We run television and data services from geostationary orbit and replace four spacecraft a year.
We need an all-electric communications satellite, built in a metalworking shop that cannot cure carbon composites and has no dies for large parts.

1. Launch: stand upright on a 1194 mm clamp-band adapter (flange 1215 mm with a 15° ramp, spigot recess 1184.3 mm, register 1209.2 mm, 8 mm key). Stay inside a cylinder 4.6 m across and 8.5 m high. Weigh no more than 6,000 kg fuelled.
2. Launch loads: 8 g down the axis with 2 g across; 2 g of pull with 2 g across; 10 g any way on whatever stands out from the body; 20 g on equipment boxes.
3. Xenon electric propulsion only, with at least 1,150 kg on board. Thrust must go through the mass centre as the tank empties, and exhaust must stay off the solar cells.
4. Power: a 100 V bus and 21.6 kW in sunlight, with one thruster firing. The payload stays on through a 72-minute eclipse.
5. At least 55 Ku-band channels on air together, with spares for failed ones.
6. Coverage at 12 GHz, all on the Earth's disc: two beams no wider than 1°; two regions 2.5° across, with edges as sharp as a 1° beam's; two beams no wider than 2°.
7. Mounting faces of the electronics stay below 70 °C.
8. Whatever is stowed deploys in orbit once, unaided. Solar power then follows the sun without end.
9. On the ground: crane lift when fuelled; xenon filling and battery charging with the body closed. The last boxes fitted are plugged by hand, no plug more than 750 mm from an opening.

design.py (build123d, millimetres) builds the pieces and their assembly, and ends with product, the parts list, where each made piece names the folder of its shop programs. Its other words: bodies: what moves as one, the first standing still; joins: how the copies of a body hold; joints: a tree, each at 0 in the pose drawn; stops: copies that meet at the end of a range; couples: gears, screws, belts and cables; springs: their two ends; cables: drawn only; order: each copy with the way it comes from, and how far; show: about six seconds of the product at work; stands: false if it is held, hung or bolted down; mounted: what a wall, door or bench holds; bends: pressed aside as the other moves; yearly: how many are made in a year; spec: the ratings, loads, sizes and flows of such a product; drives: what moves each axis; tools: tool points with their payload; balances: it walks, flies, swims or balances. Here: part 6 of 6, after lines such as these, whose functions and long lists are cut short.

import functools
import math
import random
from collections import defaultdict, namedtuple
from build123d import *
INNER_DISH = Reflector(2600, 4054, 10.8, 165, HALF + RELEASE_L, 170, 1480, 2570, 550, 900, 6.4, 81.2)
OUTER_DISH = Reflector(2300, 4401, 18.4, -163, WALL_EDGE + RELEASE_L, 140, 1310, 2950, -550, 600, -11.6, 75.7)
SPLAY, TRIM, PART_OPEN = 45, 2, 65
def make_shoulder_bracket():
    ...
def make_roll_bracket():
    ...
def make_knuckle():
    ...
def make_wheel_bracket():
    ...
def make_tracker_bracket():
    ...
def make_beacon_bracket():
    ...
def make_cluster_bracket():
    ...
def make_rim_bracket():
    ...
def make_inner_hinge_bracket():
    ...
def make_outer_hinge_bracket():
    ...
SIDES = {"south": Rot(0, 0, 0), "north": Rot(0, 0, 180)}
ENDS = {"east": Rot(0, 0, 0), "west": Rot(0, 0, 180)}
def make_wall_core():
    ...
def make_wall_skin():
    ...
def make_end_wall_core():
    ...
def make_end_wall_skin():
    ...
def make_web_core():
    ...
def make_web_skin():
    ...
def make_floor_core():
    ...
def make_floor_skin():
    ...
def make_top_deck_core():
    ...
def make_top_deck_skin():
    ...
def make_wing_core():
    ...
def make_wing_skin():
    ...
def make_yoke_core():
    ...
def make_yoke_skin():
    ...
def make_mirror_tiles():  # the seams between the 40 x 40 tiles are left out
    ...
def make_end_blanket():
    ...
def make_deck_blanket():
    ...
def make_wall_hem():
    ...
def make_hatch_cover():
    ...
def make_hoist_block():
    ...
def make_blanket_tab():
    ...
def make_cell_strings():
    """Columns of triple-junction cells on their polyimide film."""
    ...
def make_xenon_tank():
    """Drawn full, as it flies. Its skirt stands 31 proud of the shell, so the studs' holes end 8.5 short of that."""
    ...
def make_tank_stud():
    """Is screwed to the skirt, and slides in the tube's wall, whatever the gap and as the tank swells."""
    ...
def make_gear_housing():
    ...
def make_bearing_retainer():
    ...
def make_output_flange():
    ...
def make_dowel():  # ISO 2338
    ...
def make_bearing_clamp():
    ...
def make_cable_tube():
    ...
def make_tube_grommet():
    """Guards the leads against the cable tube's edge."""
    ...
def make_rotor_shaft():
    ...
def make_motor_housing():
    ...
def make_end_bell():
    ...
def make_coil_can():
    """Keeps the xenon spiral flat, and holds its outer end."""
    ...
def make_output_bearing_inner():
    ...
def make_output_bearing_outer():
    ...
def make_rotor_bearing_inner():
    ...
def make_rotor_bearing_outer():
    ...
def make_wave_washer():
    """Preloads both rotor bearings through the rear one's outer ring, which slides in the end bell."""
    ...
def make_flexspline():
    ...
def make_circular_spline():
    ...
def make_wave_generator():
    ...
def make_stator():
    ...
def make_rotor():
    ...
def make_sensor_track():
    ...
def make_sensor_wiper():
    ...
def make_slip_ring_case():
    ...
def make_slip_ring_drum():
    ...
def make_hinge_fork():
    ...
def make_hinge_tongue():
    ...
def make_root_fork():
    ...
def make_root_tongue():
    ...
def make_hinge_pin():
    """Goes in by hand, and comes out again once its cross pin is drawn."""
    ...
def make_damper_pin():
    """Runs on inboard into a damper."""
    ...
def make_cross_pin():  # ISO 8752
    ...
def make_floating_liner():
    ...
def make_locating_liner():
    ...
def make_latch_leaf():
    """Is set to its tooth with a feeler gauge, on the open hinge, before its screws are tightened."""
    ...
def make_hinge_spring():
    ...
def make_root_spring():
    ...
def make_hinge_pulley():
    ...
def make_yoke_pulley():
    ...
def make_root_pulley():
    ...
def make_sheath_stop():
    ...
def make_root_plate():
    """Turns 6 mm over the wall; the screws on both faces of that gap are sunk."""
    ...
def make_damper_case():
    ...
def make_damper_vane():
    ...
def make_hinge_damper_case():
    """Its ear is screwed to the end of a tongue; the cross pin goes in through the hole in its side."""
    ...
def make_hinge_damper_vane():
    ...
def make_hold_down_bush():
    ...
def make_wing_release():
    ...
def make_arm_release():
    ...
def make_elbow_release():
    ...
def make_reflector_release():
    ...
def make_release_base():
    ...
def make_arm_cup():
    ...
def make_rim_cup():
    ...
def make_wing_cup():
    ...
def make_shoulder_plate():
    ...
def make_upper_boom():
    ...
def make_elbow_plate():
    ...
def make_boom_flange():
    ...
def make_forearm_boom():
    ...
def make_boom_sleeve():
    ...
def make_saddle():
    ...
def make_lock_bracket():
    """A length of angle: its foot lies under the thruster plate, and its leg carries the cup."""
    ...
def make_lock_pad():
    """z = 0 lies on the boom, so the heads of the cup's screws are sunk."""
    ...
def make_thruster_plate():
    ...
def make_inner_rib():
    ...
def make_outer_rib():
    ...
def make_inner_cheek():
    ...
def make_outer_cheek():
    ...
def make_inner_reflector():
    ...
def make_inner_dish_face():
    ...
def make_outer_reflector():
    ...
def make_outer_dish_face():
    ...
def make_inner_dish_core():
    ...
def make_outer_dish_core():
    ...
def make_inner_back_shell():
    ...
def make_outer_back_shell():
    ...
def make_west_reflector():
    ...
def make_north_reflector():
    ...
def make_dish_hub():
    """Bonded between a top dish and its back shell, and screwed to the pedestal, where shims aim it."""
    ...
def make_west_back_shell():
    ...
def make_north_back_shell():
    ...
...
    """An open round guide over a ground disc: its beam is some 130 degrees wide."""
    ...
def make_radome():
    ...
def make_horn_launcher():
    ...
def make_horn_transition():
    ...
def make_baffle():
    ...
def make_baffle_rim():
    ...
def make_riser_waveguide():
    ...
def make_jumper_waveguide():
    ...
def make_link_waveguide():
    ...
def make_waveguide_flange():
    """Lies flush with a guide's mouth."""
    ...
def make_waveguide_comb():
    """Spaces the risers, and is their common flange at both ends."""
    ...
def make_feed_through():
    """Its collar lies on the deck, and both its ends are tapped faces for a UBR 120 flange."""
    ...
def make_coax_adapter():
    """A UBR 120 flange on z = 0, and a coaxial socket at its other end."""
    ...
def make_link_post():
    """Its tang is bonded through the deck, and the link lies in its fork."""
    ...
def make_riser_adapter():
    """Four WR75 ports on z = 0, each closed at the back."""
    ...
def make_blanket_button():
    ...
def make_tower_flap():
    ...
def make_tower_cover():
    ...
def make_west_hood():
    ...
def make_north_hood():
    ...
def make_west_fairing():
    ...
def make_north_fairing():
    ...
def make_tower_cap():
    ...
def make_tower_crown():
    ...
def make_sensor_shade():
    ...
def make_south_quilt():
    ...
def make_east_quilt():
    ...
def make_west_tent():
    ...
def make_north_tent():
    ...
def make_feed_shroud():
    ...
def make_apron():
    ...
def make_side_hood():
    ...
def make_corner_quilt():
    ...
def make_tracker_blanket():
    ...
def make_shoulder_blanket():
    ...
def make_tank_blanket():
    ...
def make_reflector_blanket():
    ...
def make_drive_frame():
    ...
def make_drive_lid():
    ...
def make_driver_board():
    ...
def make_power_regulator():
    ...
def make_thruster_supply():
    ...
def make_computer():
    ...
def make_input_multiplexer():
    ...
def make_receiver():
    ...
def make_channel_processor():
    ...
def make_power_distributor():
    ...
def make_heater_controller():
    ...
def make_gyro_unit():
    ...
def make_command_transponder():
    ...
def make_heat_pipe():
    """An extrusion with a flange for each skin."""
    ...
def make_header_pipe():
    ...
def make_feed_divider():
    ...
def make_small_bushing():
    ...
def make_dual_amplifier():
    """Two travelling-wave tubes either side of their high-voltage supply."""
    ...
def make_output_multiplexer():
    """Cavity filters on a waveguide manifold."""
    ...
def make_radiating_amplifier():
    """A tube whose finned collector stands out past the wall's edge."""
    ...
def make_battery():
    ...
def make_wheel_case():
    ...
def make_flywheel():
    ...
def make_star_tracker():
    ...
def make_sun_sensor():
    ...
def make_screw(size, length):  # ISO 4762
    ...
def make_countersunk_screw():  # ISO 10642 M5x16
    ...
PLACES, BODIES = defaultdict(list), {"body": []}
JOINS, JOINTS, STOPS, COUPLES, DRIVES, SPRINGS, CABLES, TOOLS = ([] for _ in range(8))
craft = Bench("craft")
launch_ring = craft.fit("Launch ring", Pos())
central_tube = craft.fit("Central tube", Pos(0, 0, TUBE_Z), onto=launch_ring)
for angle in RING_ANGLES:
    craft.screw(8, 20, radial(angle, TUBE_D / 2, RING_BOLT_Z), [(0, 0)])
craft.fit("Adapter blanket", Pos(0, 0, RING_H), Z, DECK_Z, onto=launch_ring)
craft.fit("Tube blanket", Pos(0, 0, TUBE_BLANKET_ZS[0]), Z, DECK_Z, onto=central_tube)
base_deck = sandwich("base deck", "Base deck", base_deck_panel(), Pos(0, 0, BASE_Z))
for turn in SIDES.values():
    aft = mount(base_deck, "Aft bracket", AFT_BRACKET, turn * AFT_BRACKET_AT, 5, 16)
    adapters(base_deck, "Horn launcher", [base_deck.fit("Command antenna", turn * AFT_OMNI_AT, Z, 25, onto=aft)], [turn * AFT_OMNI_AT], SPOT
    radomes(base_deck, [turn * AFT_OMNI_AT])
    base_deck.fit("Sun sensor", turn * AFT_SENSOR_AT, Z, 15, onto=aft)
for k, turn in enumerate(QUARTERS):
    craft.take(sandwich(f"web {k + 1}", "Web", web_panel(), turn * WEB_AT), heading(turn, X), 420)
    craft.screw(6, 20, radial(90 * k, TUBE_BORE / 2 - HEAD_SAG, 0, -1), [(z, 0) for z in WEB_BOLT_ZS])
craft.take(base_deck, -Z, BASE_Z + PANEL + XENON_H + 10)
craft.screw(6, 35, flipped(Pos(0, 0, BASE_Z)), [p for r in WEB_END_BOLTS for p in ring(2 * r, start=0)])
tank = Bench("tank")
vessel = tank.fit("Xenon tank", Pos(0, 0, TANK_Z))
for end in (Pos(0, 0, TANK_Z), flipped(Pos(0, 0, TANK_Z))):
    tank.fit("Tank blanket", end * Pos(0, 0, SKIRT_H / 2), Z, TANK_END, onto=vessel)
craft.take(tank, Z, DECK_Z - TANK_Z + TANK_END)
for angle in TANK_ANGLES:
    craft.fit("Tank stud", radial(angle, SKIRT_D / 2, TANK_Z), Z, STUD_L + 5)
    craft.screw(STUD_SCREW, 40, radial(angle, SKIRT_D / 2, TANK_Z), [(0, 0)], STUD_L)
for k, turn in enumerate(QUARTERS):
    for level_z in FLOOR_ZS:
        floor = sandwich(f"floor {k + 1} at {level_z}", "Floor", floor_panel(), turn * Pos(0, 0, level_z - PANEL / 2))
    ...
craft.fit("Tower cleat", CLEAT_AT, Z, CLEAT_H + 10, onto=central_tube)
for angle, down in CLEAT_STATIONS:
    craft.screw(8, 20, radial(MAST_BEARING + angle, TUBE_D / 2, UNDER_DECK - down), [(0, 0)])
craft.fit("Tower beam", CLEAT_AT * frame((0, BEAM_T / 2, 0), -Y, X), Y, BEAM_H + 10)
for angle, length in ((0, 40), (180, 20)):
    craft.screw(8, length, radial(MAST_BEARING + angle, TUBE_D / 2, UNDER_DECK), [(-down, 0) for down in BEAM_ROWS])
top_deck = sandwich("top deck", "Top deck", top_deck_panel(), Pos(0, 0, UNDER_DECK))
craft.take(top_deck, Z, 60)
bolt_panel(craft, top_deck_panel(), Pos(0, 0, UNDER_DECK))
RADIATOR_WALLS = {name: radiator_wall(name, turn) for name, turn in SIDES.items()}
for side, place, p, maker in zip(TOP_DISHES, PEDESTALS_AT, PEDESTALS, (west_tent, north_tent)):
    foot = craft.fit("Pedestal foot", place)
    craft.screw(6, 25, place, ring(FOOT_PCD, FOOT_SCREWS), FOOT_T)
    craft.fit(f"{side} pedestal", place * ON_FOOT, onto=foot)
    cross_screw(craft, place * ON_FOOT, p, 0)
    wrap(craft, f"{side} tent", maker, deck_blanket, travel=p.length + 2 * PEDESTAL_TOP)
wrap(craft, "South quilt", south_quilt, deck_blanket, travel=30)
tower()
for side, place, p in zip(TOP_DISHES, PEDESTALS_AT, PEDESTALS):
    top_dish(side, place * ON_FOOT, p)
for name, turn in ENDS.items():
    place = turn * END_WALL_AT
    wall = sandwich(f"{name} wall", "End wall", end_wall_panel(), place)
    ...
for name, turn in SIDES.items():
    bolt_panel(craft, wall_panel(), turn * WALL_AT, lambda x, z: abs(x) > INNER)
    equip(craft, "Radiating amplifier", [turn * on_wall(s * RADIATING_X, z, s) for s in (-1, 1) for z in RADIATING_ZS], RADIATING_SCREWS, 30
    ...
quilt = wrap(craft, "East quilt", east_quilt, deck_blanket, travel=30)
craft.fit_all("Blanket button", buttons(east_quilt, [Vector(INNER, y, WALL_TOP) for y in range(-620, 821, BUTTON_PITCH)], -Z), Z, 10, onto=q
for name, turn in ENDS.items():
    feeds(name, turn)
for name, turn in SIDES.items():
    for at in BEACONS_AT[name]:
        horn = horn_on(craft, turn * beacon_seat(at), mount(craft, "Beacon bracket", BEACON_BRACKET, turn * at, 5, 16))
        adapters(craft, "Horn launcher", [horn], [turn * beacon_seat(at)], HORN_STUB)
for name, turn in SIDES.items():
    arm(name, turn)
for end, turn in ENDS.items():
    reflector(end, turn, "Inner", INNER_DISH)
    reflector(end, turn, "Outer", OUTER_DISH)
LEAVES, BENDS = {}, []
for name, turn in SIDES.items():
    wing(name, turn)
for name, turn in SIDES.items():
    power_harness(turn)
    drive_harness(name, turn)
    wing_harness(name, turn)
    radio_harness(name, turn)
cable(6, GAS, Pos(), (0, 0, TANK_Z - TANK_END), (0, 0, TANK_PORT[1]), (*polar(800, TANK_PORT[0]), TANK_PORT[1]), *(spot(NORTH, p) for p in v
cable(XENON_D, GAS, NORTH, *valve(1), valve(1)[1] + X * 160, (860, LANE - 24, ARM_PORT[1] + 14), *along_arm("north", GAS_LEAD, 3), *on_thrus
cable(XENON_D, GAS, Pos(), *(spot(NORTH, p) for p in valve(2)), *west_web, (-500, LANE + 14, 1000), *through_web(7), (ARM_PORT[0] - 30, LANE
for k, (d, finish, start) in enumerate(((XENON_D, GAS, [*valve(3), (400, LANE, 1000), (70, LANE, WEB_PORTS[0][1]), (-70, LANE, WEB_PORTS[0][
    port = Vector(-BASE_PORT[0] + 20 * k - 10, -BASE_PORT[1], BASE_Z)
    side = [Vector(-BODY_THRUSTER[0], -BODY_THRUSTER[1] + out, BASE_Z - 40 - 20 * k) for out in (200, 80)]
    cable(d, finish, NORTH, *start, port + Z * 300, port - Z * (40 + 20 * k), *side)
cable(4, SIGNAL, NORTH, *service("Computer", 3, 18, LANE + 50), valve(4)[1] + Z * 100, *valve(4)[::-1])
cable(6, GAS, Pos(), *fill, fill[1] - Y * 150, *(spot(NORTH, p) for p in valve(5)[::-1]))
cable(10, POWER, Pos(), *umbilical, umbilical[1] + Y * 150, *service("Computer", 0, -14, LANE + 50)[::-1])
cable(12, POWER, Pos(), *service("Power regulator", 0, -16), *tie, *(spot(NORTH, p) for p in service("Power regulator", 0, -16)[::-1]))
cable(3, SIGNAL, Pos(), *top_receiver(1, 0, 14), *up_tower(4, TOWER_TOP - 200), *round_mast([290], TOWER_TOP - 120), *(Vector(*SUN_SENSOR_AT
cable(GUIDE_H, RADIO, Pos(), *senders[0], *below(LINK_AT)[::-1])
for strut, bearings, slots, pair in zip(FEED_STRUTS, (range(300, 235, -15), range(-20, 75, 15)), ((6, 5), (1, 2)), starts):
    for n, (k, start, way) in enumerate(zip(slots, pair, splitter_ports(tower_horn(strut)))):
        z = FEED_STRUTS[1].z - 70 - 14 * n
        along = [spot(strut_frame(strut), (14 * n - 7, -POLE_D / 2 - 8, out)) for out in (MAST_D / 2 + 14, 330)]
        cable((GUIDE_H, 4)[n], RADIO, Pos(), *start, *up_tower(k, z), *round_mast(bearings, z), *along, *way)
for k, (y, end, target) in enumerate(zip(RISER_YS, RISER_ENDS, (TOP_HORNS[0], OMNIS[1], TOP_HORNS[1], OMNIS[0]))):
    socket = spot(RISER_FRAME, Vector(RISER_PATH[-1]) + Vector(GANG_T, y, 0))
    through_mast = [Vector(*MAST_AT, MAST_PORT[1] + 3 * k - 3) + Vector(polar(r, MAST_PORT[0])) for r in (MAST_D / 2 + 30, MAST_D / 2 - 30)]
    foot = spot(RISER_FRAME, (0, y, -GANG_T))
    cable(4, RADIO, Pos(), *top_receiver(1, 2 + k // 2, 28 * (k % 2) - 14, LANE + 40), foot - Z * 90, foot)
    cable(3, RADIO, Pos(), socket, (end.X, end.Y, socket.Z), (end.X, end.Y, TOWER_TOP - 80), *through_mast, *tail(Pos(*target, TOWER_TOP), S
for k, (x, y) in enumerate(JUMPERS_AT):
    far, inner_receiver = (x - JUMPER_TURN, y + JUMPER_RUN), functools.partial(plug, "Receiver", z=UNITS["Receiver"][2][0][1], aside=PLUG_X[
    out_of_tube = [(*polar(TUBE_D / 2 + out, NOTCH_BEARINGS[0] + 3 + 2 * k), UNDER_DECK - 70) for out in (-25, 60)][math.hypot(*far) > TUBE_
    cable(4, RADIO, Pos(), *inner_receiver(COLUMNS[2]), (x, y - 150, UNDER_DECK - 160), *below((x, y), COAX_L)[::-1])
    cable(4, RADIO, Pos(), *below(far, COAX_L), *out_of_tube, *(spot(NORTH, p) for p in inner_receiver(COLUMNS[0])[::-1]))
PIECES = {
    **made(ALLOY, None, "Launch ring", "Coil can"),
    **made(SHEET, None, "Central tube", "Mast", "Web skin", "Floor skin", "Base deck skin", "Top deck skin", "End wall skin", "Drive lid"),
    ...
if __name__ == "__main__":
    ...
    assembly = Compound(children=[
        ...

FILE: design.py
        *[place * part for part in [make_web_skin()] for place in PLACES["Web skin"]],  # Web skin
        *[place * part for part in [make_web_core()] for place in PLACES["Web core"]],  # Web core
        *[place * part for part in [make_screw(6, 20)] for place in PLACES["Screw M6x20"]],  # Screw M6x20
        *[place * part for part in [make_screw(6, 35)] for place in PLACES["Screw M6x35"]],  # Screw M6x35
        *[place * part for part in [make_xenon_tank()] for place in PLACES["Xenon tank"]],  # Xenon tank
        *[place * part for part in [make_tank_blanket()] for place in PLACES["Tank blanket"]],  # Tank blanket
        *[place * part for part in [make_tank_stud()] for place in PLACES["Tank stud"]],  # Tank stud
        *[place * part for part in [make_screw(10, 40)] for place in PLACES["Screw M10x40"]],  # Screw M10x40
        *[place * part for part in [make_screw(8, 40)] for place in PLACES["Screw M8x40"]],  # Screw M8x40
        *[place * part for part in [make_floor_skin()] for place in PLACES["Floor skin"]],  # Floor skin
        *[place * part for part in [make_floor_core()] for place in PLACES["Floor core"]],  # Floor core
        *[place * part for part in [make_wheel_bracket()] for place in PLACES["Wheel bracket"]],  # Wheel bracket
        *[place * part for part in [make_wheel_case()] for place in PLACES["Wheel case"]],  # Wheel case
        *[place * part for part in [make_flywheel()] for place in PLACES["Flywheel"]],  # Flywheel
        *[place * part for part in [make_tower_cleat()] for place in PLACES["Tower cleat"]],  # Tower cleat
        *[place * part for part in [make_tower_beam()] for place in PLACES["Tower beam"]],  # Tower beam
        *[place * part for part in [make_top_deck_skin()] for place in PLACES["Top deck skin"]],  # Top deck skin
        *[place * part for part in [make_top_deck_core()] for place in PLACES["Top deck core"]],  # Top deck core
        *[place * part for part in [make_deck_blanket()] for place in PLACES["Deck blanket"]],  # Deck blanket
        *[place * part for part in [make_end_wall_skin()] for place in PLACES["End wall skin"]],  # End wall skin
        *[place * part for part in [make_end_wall_core()] for place in PLACES["End wall core"]],  # End wall core
        *[place * part for part in [make_end_blanket()] for place in PLACES["End blanket"]],  # End blanket
        *[place * part for part in [make_power_distributor()] for place in PLACES["Power distributor"]],  # Power distributor
        *[place * part for part in [make_heater_controller()] for place in PLACES["Heater controller"]],  # Heater controller
        *[place * part for part in [make_receiver()] for place in PLACES["Receiver"]],  # Receiver
        *[place * part for part in [make_gyro_unit()] for place in PLACES["Gyro unit"]],  # Gyro unit
        *[place * part for part in [make_command_transponder()] for place in PLACES["Command transponder"]],  # Command transponder
        *[place * part for part in [make_wall_skin()] for place in PLACES["Wall skin"]],  # Wall skin
        *[place * part for part in [make_wall_core()] for place in PLACES["Wall core"]],  # Wall core
        *[place * part for part in [make_heat_pipe()] for place in PLACES["Heat pipe"]],  # Heat pipe
        *[place * part for part in [make_small_bushing()] for place in PLACES["Small bushing"]],  # Small bushing
        *[place * part for part in [make_mirror_tiles()] for place in PLACES["Mirror tiles"]],  # Mirror tiles
        *[place * part for part in [make_blanket_tab()] for place in PLACES["Blanket tab"]],  # Blanket tab
        *[place * part for part in [make_wall_hem()] for place in PLACES["Wall hem"]],  # Wall hem
        *[place * part for part in [make_header_pipe()] for place in PLACES["Header pipe"]],  # Header pipe
        *[place * part for part in [make_power_regulator()] for place in PLACES["Power regulator"]],  # Power regulator
        *[place * part for part in [make_thruster_supply()] for place in PLACES["Thruster supply"]],  # Thruster supply
        *[place * part for part in [make_computer()] for place in PLACES["Computer"]],  # Computer
        *[place * part for part in [make_dual_amplifier()] for place in PLACES["Dual amplifier"]],  # Dual amplifier
        *[place * part for part in [make_output_multiplexer()] for place in PLACES["Output multiplexer"]],  # Output multiplexer
        *[place * part for part in [make_input_multiplexer()] for place in PLACES["Input multiplexer"]],  # Input multiplexer
        *[place * part for part in [make_channel_processor()] for place in PLACES["Channel processor"]],  # Channel processor
        *[place * part for part in [make_battery()] for place in PLACES["Battery"]],  # Battery
        *[place * part for part in [make_radiating_amplifier()] for place in PLACES["Radiating amplifier"]],  # Radiating amplifier
        *[place * part for part in [make_drive_frame()] for place in PLACES["Drive frame"]],  # Drive frame
        *[place * part for part in [make_driver_board()] for place in PLACES["Driver board"]],  # Driver board
        *[place * part for part in [make_screw(3, 6)] for place in PLACES["Screw M3x6"]],  # Screw M3x6
        *[place * part for part in [make_drive_lid()] for place in PLACES["Drive lid"]],  # Drive lid
        *[place * part for part in [make_screw(3, 8)] for place in PLACES["Screw M3x8"]],  # Screw M3x8
        *[place * part for part in [make_output_flange()] for place in PLACES["Output flange"]],  # Output flange
        *[place * part for part in [make_output_bearing_inner()] for place in PLACES["Output bearing inner"]],  # Output bearing inner
        *[place * part for part in [make_output_bearing_outer()] for place in PLACES["Output bearing outer"]],  # Output bearing outer
        *[place * part for part in [make_bearing_clamp()] for place in PLACES["Bearing clamp"]],  # Bearing clamp
        *[place * part for part in [make_dowel()] for place in PLACES["Dowel"]],  # Dowel
        *[place * part for part in [make_flexspline()] for place in PLACES["Flexspline"]],  # Flexspline
        *[place * part for part in [make_screw(4, 20)] for place in PLACES["Screw M4x20"]],  # Screw M4x20
        *[place * part for part in [make_cable_tube()] for place in PLACES["Cable tube"]],  # Cable tube
        *[place * part for part in [make_rotor_shaft()] for place in PLACES["Rotor shaft"]],  # Rotor shaft
        *[place * part for part in [make_rotor()] for place in PLACES["Rotor"]],  # Rotor
        *[place * part for part in [make_rotor_bearing_inner()] for place in PLACES["Rotor bearing inner"]],  # Rotor bearing inner
        *[place * part for part in [make_rotor_bearing_outer()] for place in PLACES["Rotor bearing outer"]],  # Rotor bearing outer
        *[place * part for part in [make_motor_housing()] for place in PLACES["Motor housing"]],  # Motor housing
        *[place * part for part in [make_stator()] for place in PLACES["Stator"]],  # Stator
        *[place * part for part in [make_wave_generator()] for place in PLACES["Wave generator"]],  # Wave generator
        *[place * part for part in [make_gear_housing()] for place in PLACES["Gear housing"]],  # Gear housing
        *[place * part for part in [make_bearing_retainer()] for place in PLACES["Bearing retainer"]],  # Bearing retainer
        *[place * part for part in [make_screw(3, 12)] for place in PLACES["Screw M3x12"]],  # Screw M3x12
        *[place * part for part in [make_circular_spline()] for place in PLACES["Circular spline"]],  # Circular spline
        *[place * part for part in [make_end_bell()] for place in PLACES["End bell"]],  # End bell
        *[place * part for part in [make_wave_washer()] for place in PLACES["Wave washer"]],  # Wave washer
        *[place * part for part in [make_screw(4, 70)] for place in PLACES["Screw M4x70"]],  # Screw M4x70
        *[place * part for part in [make_sensor_track()] for place in PLACES["Sensor track"]],  # Sensor track
        *[place * part for part in [make_sensor_wiper()] for place in PLACES["Sensor wiper"]],  # Sensor wiper
        *[place * part for part in [make_slip_ring_case()] for place in PLACES["Slip ring case"]],  # Slip ring case
        *[place * part for part in [make_slip_ring_drum()] for place in PLACES["Slip ring drum"]],  # Slip ring drum
        *[place * part for part in [make_screw(4, 12)] for place in PLACES["Screw M4x12"]],  # Screw M4x12
        *[place * part for part in [make_screw(6, 25)] for place in PLACES["Screw M6x25"]],  # Screw M6x25
        *[place * part for part in [make_corner_quilt()] for place in PLACES["Corner quilt"]],  # Corner quilt
        *[place * part for part in [make_hoist_block()] for place in PLACES["Hoist block"]],  # Hoist block
        *[place * part for part in [make_rim_bracket()] for place in PLACES["Rim bracket"]],  # Rim bracket
        *[place * part for part in [make_screw(6, 30)] for place in PLACES["Screw M6x30"]],  # Screw M6x30
        *[place * part for part in [make_wing_release()] for place in PLACES["Wing release"]],  # Wing release
        *[place * part for part in [make_arm_release()] for place in PLACES["Arm release"]],  # Arm release
        *[place * part for part in [make_elbow_release()] for place in PLACES["Elbow release"]],  # Elbow release
        *[place * part for part in [make_release_base()] for place in PLACES["Release base"]],  # Release base
        *[place * part for part in [make_reflector_release()] for place in PLACES["Reflector release"]],  # Reflector release
        *[place * part for part in [make_star_tracker()] for place in PLACES["Star tracker"]],  # Star tracker
        *[place * part for part in [make_tracker_bracket()] for place in PLACES["Tracker bracket"]],  # Tracker bracket
        *[place * part for part in [make_tracker_blanket()] for place in PLACES["Tracker blanket"]],  # Tracker blanket
        *[place * part for part in [make_baffle()] for place in PLACES["Baffle"]],  # Baffle
        *[place * part for part in [make_baffle_rim()] for place in PLACES["Baffle rim"]],  # Baffle rim
        *[place * part for part in [make_shoulder_blanket()] for place in PLACES["Shoulder blanket"]],  # Shoulder blanket
        *[place * part for part in [make_hatch_cover()] for place in PLACES["Hatch cover"]],  # Hatch cover
        *[place * part for part in [make_screw(5, 12)] for place in PLACES["Screw M5x12"]],  # Screw M5x12
        *[place * part for part in [make_feed_divider()] for place in PLACES["Feed divider"]],  # Feed divider
        *[place * part for part in [make_cluster_bracket()] for place in PLACES["Cluster bracket"]],  # Cluster bracket
        *[place * part for part in [make_spot_horn()] for place in PLACES["Spot horn"]],  # Spot horn
        *[place * part for part in [make_horn_transition()] for place in PLACES["Horn transition"]],  # Horn transition
        *[place * part for part in [make_feed_shroud()] for place in PLACES["Feed shroud"]],  # Feed shroud
        *[place * part for part in [make_apron()] for place in PLACES["Apron"]],  # Apron
        *[place * part for part in [make_blanket_button()] for place in PLACES["Blanket button"]],  # Blanket button
        *[place * part for part in [make_boom_flange()] for place in PLACES["Boom flange"]],  # Boom flange
        *[place * part for part in [make_east_side_feed_strut()] for place in PLACES["East side feed strut"]],  # East side feed strut
        *[place * part for part in [make_splitter()] for place in PLACES["Splitter"]],  # Splitter
        *[place * part for part in [make_waveguide_flange()] for place in PLACES["Waveguide flange"]],  # Waveguide flange
        *[place * part for part in [make_feed_horn()] for place in PLACES["Feed horn"]],  # Feed horn
        *[place * part for part in [make_horn_cap()] for place in PLACES["Horn cap"]],  # Horn cap
        *[place * part for part in [make_spot_cap()] for place in PLACES["Spot cap"]],  # Spot cap
        *[place * part for part in [make_side_strut()] for place in PLACES["Side strut"]],  # Side strut
        *[place * part for part in [make_saddle()] for place in PLACES["Saddle"]],  # Saddle
        *[place * part for part in [make_side_subreflector()] for place in PLACES["Side subreflector"]],  # Side subreflector
        *[place * part for part in [make_side_hood()] for place in PLACES["Side hood"]],  # Side hood
        *[place * part for part in [make_west_side_feed_strut()] for place in PLACES["West side feed strut"]],  # West side feed strut
        *[place * part for part in [make_beacon_bracket()] for place in PLACES["Beacon bracket"]],  # Beacon bracket
        *[place * part for part in [make_horn_launcher()] for place in PLACES["Horn launcher"]],  # Horn launcher
        *[place * part for part in [make_west_pedestal()] for place in PLACES["West pedestal"]],  # West pedestal
        *[place * part for part in [make_west_tent()] for place in PLACES["West tent"]],  # West tent
        *[place * part for part in [make_north_pedestal()] for place in PLACES["North pedestal"]],  # North pedestal
        *[place * part for part in [make_north_tent()] for place in PLACES["North tent"]],  # North tent
        *[place * part for part in [make_south_quilt()] for place in PLACES["South quilt"]],  # South quilt
        *[place * part for part in [make_pedestal_foot()] for place in PLACES["Pedestal foot"]],  # Pedestal foot
        *[place * part for part in [make_east_quilt()] for place in PLACES["East quilt"]],  # East quilt
        *[place * part for part in [make_tower_foot()] for place in PLACES["Tower foot"]],  # Tower foot
        *[place * part for part in [make_mast_plug()] for place in PLACES["Mast plug"]],  # Mast plug
        *[place * part for part in [make_screw(8, 60)] for place in PLACES["Screw M8x60"]],  # Screw M8x60
        *[place * part for part in [make_mast()] for place in PLACES["Mast"]],  # Mast
        *[place * part for part in [make_tower_former()] for place in PLACES["Tower former"]],  # Tower former
        *[place * part for part in [make_tower_cover()] for place in PLACES["Tower cover"]],  # Tower cover
        *[place * part for part in [make_tower_top()] for place in PLACES["Tower top"]],  # Tower top
        *[place * part for part in [make_tower_cap()] for place in PLACES["Tower cap"]],  # Tower cap
        *[place * part for part in [make_tower_crown()] for place in PLACES["Tower crown"]],  # Tower crown
        *[place * part for part in [make_sensor_shade()] for place in PLACES["Sensor shade"]],  # Sensor shade
        *[place * part for part in [make_command_antenna()] for place in PLACES["Command antenna"]],  # Command antenna
        *[place * part for part in [make_sun_sensor()] for place in PLACES["Sun sensor"]],  # Sun sensor
        *[place * part for part in [make_radome()] for place in PLACES["Radome"]],  # Radome
        *[place * part for part in [make_west_sub_strut()] for place in PLACES["West sub strut"]],  # West sub strut
        *[place * part for part in [make_west_feed_strut()] for place in PLACES["West feed strut"]],  # West feed strut
        *[place * part for part in [make_west_subreflector()] for place in PLACES["West subreflector"]],  # West subreflector
        *[place * part for part in [make_west_hood()] for place in PLACES["West hood"]],  # West hood
        *[place * part for part in [make_west_fairing()] for place in PLACES["West fairing"]],  # West fairing
        *[place * part for part in [make_north_sub_strut()] for place in PLACES["North sub strut"]],  # North sub strut
        *[place * part for part in [make_north_feed_strut()] for place in PLACES["North feed strut"]],  # North feed strut
        *[place * part for part in [make_north_subreflector()] for place in PLACES["North subreflector"]],  # North subreflector
        *[place * part for part in [make_north_hood()] for place in PLACES["North hood"]],  # North hood
        *[place * part for part in [make_north_fairing()] for place in PLACES["North fairing"]],  # North fairing
        *[place * part for part in [make_tower_flap()] for place in PLACES["Tower flap"]],  # Tower flap
        *[place * part for part in [make_waveguide_comb()] for place in PLACES["Waveguide comb"]],  # Waveguide comb
        *[place * part for part in [make_riser_waveguide()] for place in PLACES["Riser waveguide"]],  # Riser waveguide
        *[place * part for part in [make_riser_adapter()] for place in PLACES["Riser adapter"]],  # Riser adapter
        *[place * part for part in [make_jumper_waveguide()] for place in PLACES["Jumper waveguide"]],  # Jumper waveguide
        *[place * part for part in [make_feed_through()] for place in PLACES["Feed-through"]],  # Feed-through
        *[place * part for part in [make_coax_adapter()] for place in PLACES["Coax adapter"]],  # Coax adapter
        *[place * part for part in [make_link_waveguide()] for place in PLACES["Link waveguide"]],  # Link waveguide
        *[place * part for part in [make_link_post()] for place in PLACES["Link post"]],  # Link post
        *[place * part for part in [make_west_back_shell()] for place in PLACES["West back shell"]],  # West back shell
        *[place * part for part in [make_dish_hub()] for place in PLACES["Dish hub"]],  # Dish hub
        *[place * part for part in [make_west_reflector()] for place in PLACES["West reflector"]],  # West reflector
        *[place * part for part in [make_north_back_shell()] for place in PLACES["North back shell"]],  # North back shell
        *[place * part for part in [make_north_reflector()] for place in PLACES["North reflector"]],  # North reflector
        *[place * part for part in [make_shoulder_plate()] for place in PLACES["Shoulder plate"]],  # Shoulder plate
        *[place * part for part in [make_upper_boom()] for place in PLACES["Upper boom"]],  # Upper boom
        *[place * part for part in [make_lock_pad()] for place in PLACES["Lock pad"]],  # Lock pad
        *[place * part for part in [make_elbow_plate()] for place in PLACES["Elbow plate"]],  # Elbow plate
        *[place * part for part in [make_tube_grommet()] for place in PLACES["Tube grommet"]],  # Tube grommet
        *[place * part for part in [make_coil_can()] for place in PLACES["Coil can"]],  # Coil can
        *[place * part for part in [make_screw(4, 10)] for place in PLACES["Screw M4x10"]],  # Screw M4x10
        *[place * part for part in [make_roll_bracket()] for place in PLACES["Roll bracket"]],  # Roll bracket
        *[place * part for part in [make_screw(6, 16)] for place in PLACES["Screw M6x16"]],  # Screw M6x16
        *[place * part for part in [make_forearm_boom()] for place in PLACES["Forearm boom"]],  # Forearm boom
        *[place * part for part in [make_boom_sleeve()] for place in PLACES["Boom sleeve"]],  # Boom sleeve
        *[place * part for part in [make_thruster_plate()] for place in PLACES["Thruster plate"]],  # Thruster plate
        *[place * part for part in [make_lock_bracket()] for place in PLACES["Lock bracket"]],  # Lock bracket
        *[place * part for part in [make_arm_cup()] for place in PLACES["Arm cup"]],  # Arm cup
        *[place * part for part in [make_screw(5, 25)] for place in PLACES["Screw M5x25"]],  # Screw M5x25
        *[place * part for part in [make_shoulder_bracket()] for place in PLACES["Shoulder bracket"]],  # Shoulder bracket
        *[place * part for part in [make_inner_hinge_bracket()] for place in PLACES["Inner hinge bracket"]],  # Inner hinge bracket
        *[place * part for part in [make_pointer_case()] for place in PLACES["Pointer case"]],  # Pointer case
        *[place * part for part in [make_pointer_output()] for place in PLACES["Pointer output"]],  # Pointer output
        *[place * part for part in [make_knuckle()] for place in PLACES["Knuckle"]],  # Knuckle
        *[place * part for part in [make_inner_reflector()] for place in PLACES["Inner reflector"]],  # Inner reflector
        *[place * part for part in [make_inner_dish_face()] for place in PLACES["Inner dish face"]],  # Inner dish face
        *[place * part for part in [make_inner_dish_core()] for place in PLACES["Inner dish core"]],  # Inner dish core
        *[place * part for part in [make_inner_back_shell()] for place in PLACES["Inner back shell"]],  # Inner back shell
        *[place * part for part in [make_inner_rib()] for place in PLACES["Inner rib"]],  # Inner rib
        *[place * part for part in [make_rim_cup()] for place in PLACES["Rim cup"]],  # Rim cup

        *[place * part for part in [make_inner_boom()] for place in PLACES["Inner boom"]],  # Inner boom
        *[place * part for part in [make_inner_cheek()] for place in PLACES["Inner cheek"]],  # Inner cheek
        *[place * part for part in [make_boom_plate()] for place in PLACES["Boom plate"]],  # Boom plate
        *[place * part for part in [make_outer_hinge_bracket()] for place in PLACES["Outer hinge bracket"]],  # Outer hinge bracket
        *[place * part for part in [make_outer_reflector()] for place in PLACES["Outer reflector"]],  # Outer reflector
        *[place * part for part in [make_outer_dish_face()] for place in PLACES["Outer dish face"]],  # Outer dish face
        *[place * part for part in [make_outer_dish_core()] for place in PLACES["Outer dish core"]],  # Outer dish core
        *[place * part for part in [make_outer_back_shell()] for place in PLACES["Outer back shell"]],  # Outer back shell
        *[place * part for part in [make_outer_rib()] for place in PLACES["Outer rib"]],  # Outer rib
        *[place * part for part in [make_outer_boom()] for place in PLACES["Outer boom"]],  # Outer boom
        *[place * part for part in [make_outer_cheek()] for place in PLACES["Outer cheek"]],  # Outer cheek
        *[place * part for part in [make_reflector_blanket()] for place in PLACES["Reflector blanket"]],  # Reflector blanket
        *[place * part for part in [make_root_plate()] for place in PLACES["Root plate"]],  # Root plate
        *[place * part for part in [make_root_tongue()] for place in PLACES["Root tongue"]],  # Root tongue
        *[place * part for part in [make_root_fork()] for place in PLACES["Root fork"]],  # Root fork
        *[place * part for part in [make_countersunk_screw()] for place in PLACES["Countersunk screw"]],  # Countersunk screw
        *[place * part for part in [make_locating_liner()] for place in PLACES["Locating liner"]],  # Locating liner
        *[place * part for part in [make_latch_leaf()] for place in PLACES["Latch leaf"]],  # Latch leaf
        *[place * part for part in [make_yoke_skin()] for place in PLACES["Yoke skin"]],  # Yoke skin
        *[place * part for part in [make_yoke_core()] for place in PLACES["Yoke core"]],  # Yoke core
        *[place * part for part in [make_hinge_fork()] for place in PLACES["Hinge fork"]],  # Hinge fork
        *[place * part for part in [make_hinge_tongue()] for place in PLACES["Hinge tongue"]],  # Hinge tongue
        *[place * part for part in [make_floating_liner()] for place in PLACES["Floating liner"]],  # Floating liner
        *[place * part for part in [make_sheath_stop()] for place in PLACES["Sheath stop"]],  # Sheath stop
        *[place * part for part in [make_root_spring()] for place in PLACES["Root spring"]],  # Root spring
        *[place * part for part in [make_hinge_pin()] for place in PLACES["Hinge pin"]],  # Hinge pin
        *[place * part for part in [make_cross_pin()] for place in PLACES["Cross pin"]],  # Cross pin
        *[place * part for part in [make_damper_case()] for place in PLACES["Damper case"]],  # Damper case
        *[place * part for part in [make_damper_vane()] for place in PLACES["Damper vane"]],  # Damper vane
        *[place * part for part in [make_root_pulley()] for place in PLACES["Root pulley"]],  # Root pulley
        *[place * part for part in [make_wing_skin()] for place in PLACES["Wing skin"]],  # Wing skin
        *[place * part for part in [make_wing_core()] for place in PLACES["Wing core"]],  # Wing core
        *[place * part for part in [make_cell_strings()] for place in PLACES["Cell strings"]],  # Cell strings
        *[place * part for part in [make_hold_down_bush()] for place in PLACES["Hold-down bush"]],  # Hold-down bush
        *[place * part for part in [make_hinge_spring()] for place in PLACES["Hinge spring"]],  # Hinge spring
        *[place * part for part in [make_hinge_pulley()] for place in PLACES["Hinge pulley"]],  # Hinge pulley
        *[place * part for part in [make_yoke_pulley()] for place in PLACES["Yoke pulley"]],  # Yoke pulley
        *[place * part for part in [make_damper_pin()] for place in PLACES["Damper pin"]],  # Damper pin
        *[place * part for part in [make_hinge_damper_case()] for place in PLACES["Hinge damper case"]],  # Hinge damper case
        *[place * part for part in [make_hinge_damper_vane()] for place in PLACES["Hinge damper vane"]],  # Hinge damper vane
        *[place * part for part in [make_wing_cup()] for place in PLACES["Wing cup"]],  # Wing cup
    ])

product = {
    "name": "Communications satellite",
    "yearly": 4,
    "pieces": PIECES,
    "bodies": BODIES,
    "joins": JOINS,
    # For launch a hold-down's cord draws each cup onto its cone, and so locks wings, arms and reflectors. The cords are cut once, in orbit,
    # and nothing folds again
    "joints": JOINTS,
    # The springs drive each hinge onto its stop face, where its leaf latches it for good
    "stops": STOPS,
    "bends": BENDS,
    "couples": COUPLES,
    "springs": SPRINGS,
    # The drives are rated for orbit, where inertia, thrust and harness ask about 5 N m of a wing drive, 12 of an arm joint and 2 of a
    # reflector joint. They can't lift their links on the ground: there the hold-downs or a weight-relieving rig carry them
    "drives": DRIVES,
    "tools": TOOLS,  # an arm's only payload is its two thrusters, which are among the pieces
    # Rails. 100 V, 220 A: from the cell strings (22 kW) over the hinges, through each wing's slip ring (110 A) to its regulator (12 kW), which
    # charges two batteries and feeds the repeater, computers, wheels, end-wall units and thruster supplies; a tie joins the two regulators.
    # One in four of the tubes, receivers and processors is a cold spare, so the payload takes 15.9 kW and the platform with its heaters 1.2:
    # 17.1 kW, 21.6 with a thruster, which is fired only in sunlight, and 20.5 kWh, or 75% of the batteries, in the longest eclipse.
    # 300 V, 15 A: from each thruster supply through the arm's three cable tubes to its thrusters; the north one also feeds the fifth.
    # 28 V, 3 A a board: from each regulator to its drive box.
    # Drives. Board 1 of a box: J1 wing drive, J2 arm base, J3 arm lift, J4 arm roll; board 2: J1 to J4 opening and trim of two reflectors.
    # Each board has a main and a spare half, with their own fuse, regulator and data lines. A half has a DRV8870 (3.6 A, 0.06 W of loss) for
    # each coil of 0.3 A. The motor's cable brings back both tracks of its potentiometer, which the computer feeds from its own reference and
    # reads as a ratio; it counts the steps from the launch lock. There are no brakes: detents hold.
    "cables": CABLES,
    "order": craft.steps,
    "show": [
        {"move": {f"{side} root hinge": 90 for side in SIDES}, "seconds": 1.5},
        {"move": {**{f"{end} outer reflector opening": OUTER_DISH.opening for end in ENDS}, **{f"{side} arm base": 90 for side in SIDES}}, "seconds": 1},
        {"move": {**{f"{end} outer reflector trim": SPLAY for end in ENDS}, **{f"{side} arm lift": 150 for side in SIDES}}, "seconds": 1},
        {"move": {**{f"{end} inner reflector opening": PART_OPEN for end in ENDS}, **{f"{side} arm roll": 180 for side in SIDES}}, "seconds": 1},
        {"move": {**{f"{end} inner reflector {joint}": angle for end in ENDS for joint, angle in (("trim", SPLAY), ("opening", INNER_DISH.opening))},
                  "south wing drive": 180, "north wing drive": -180, **{f"wheel {k}": 720 for k in range(1, 5)}}, "seconds": 1.5},
    ],
    "balances": True,  # it flies; on the ground it is clamped down by its launch ring
    "stands": False,
    "mounted": [launch_ring],
    "spec": {"grams": 5400000, "volts": 100, "watts": 21600},  # at launch, with a full tank
}
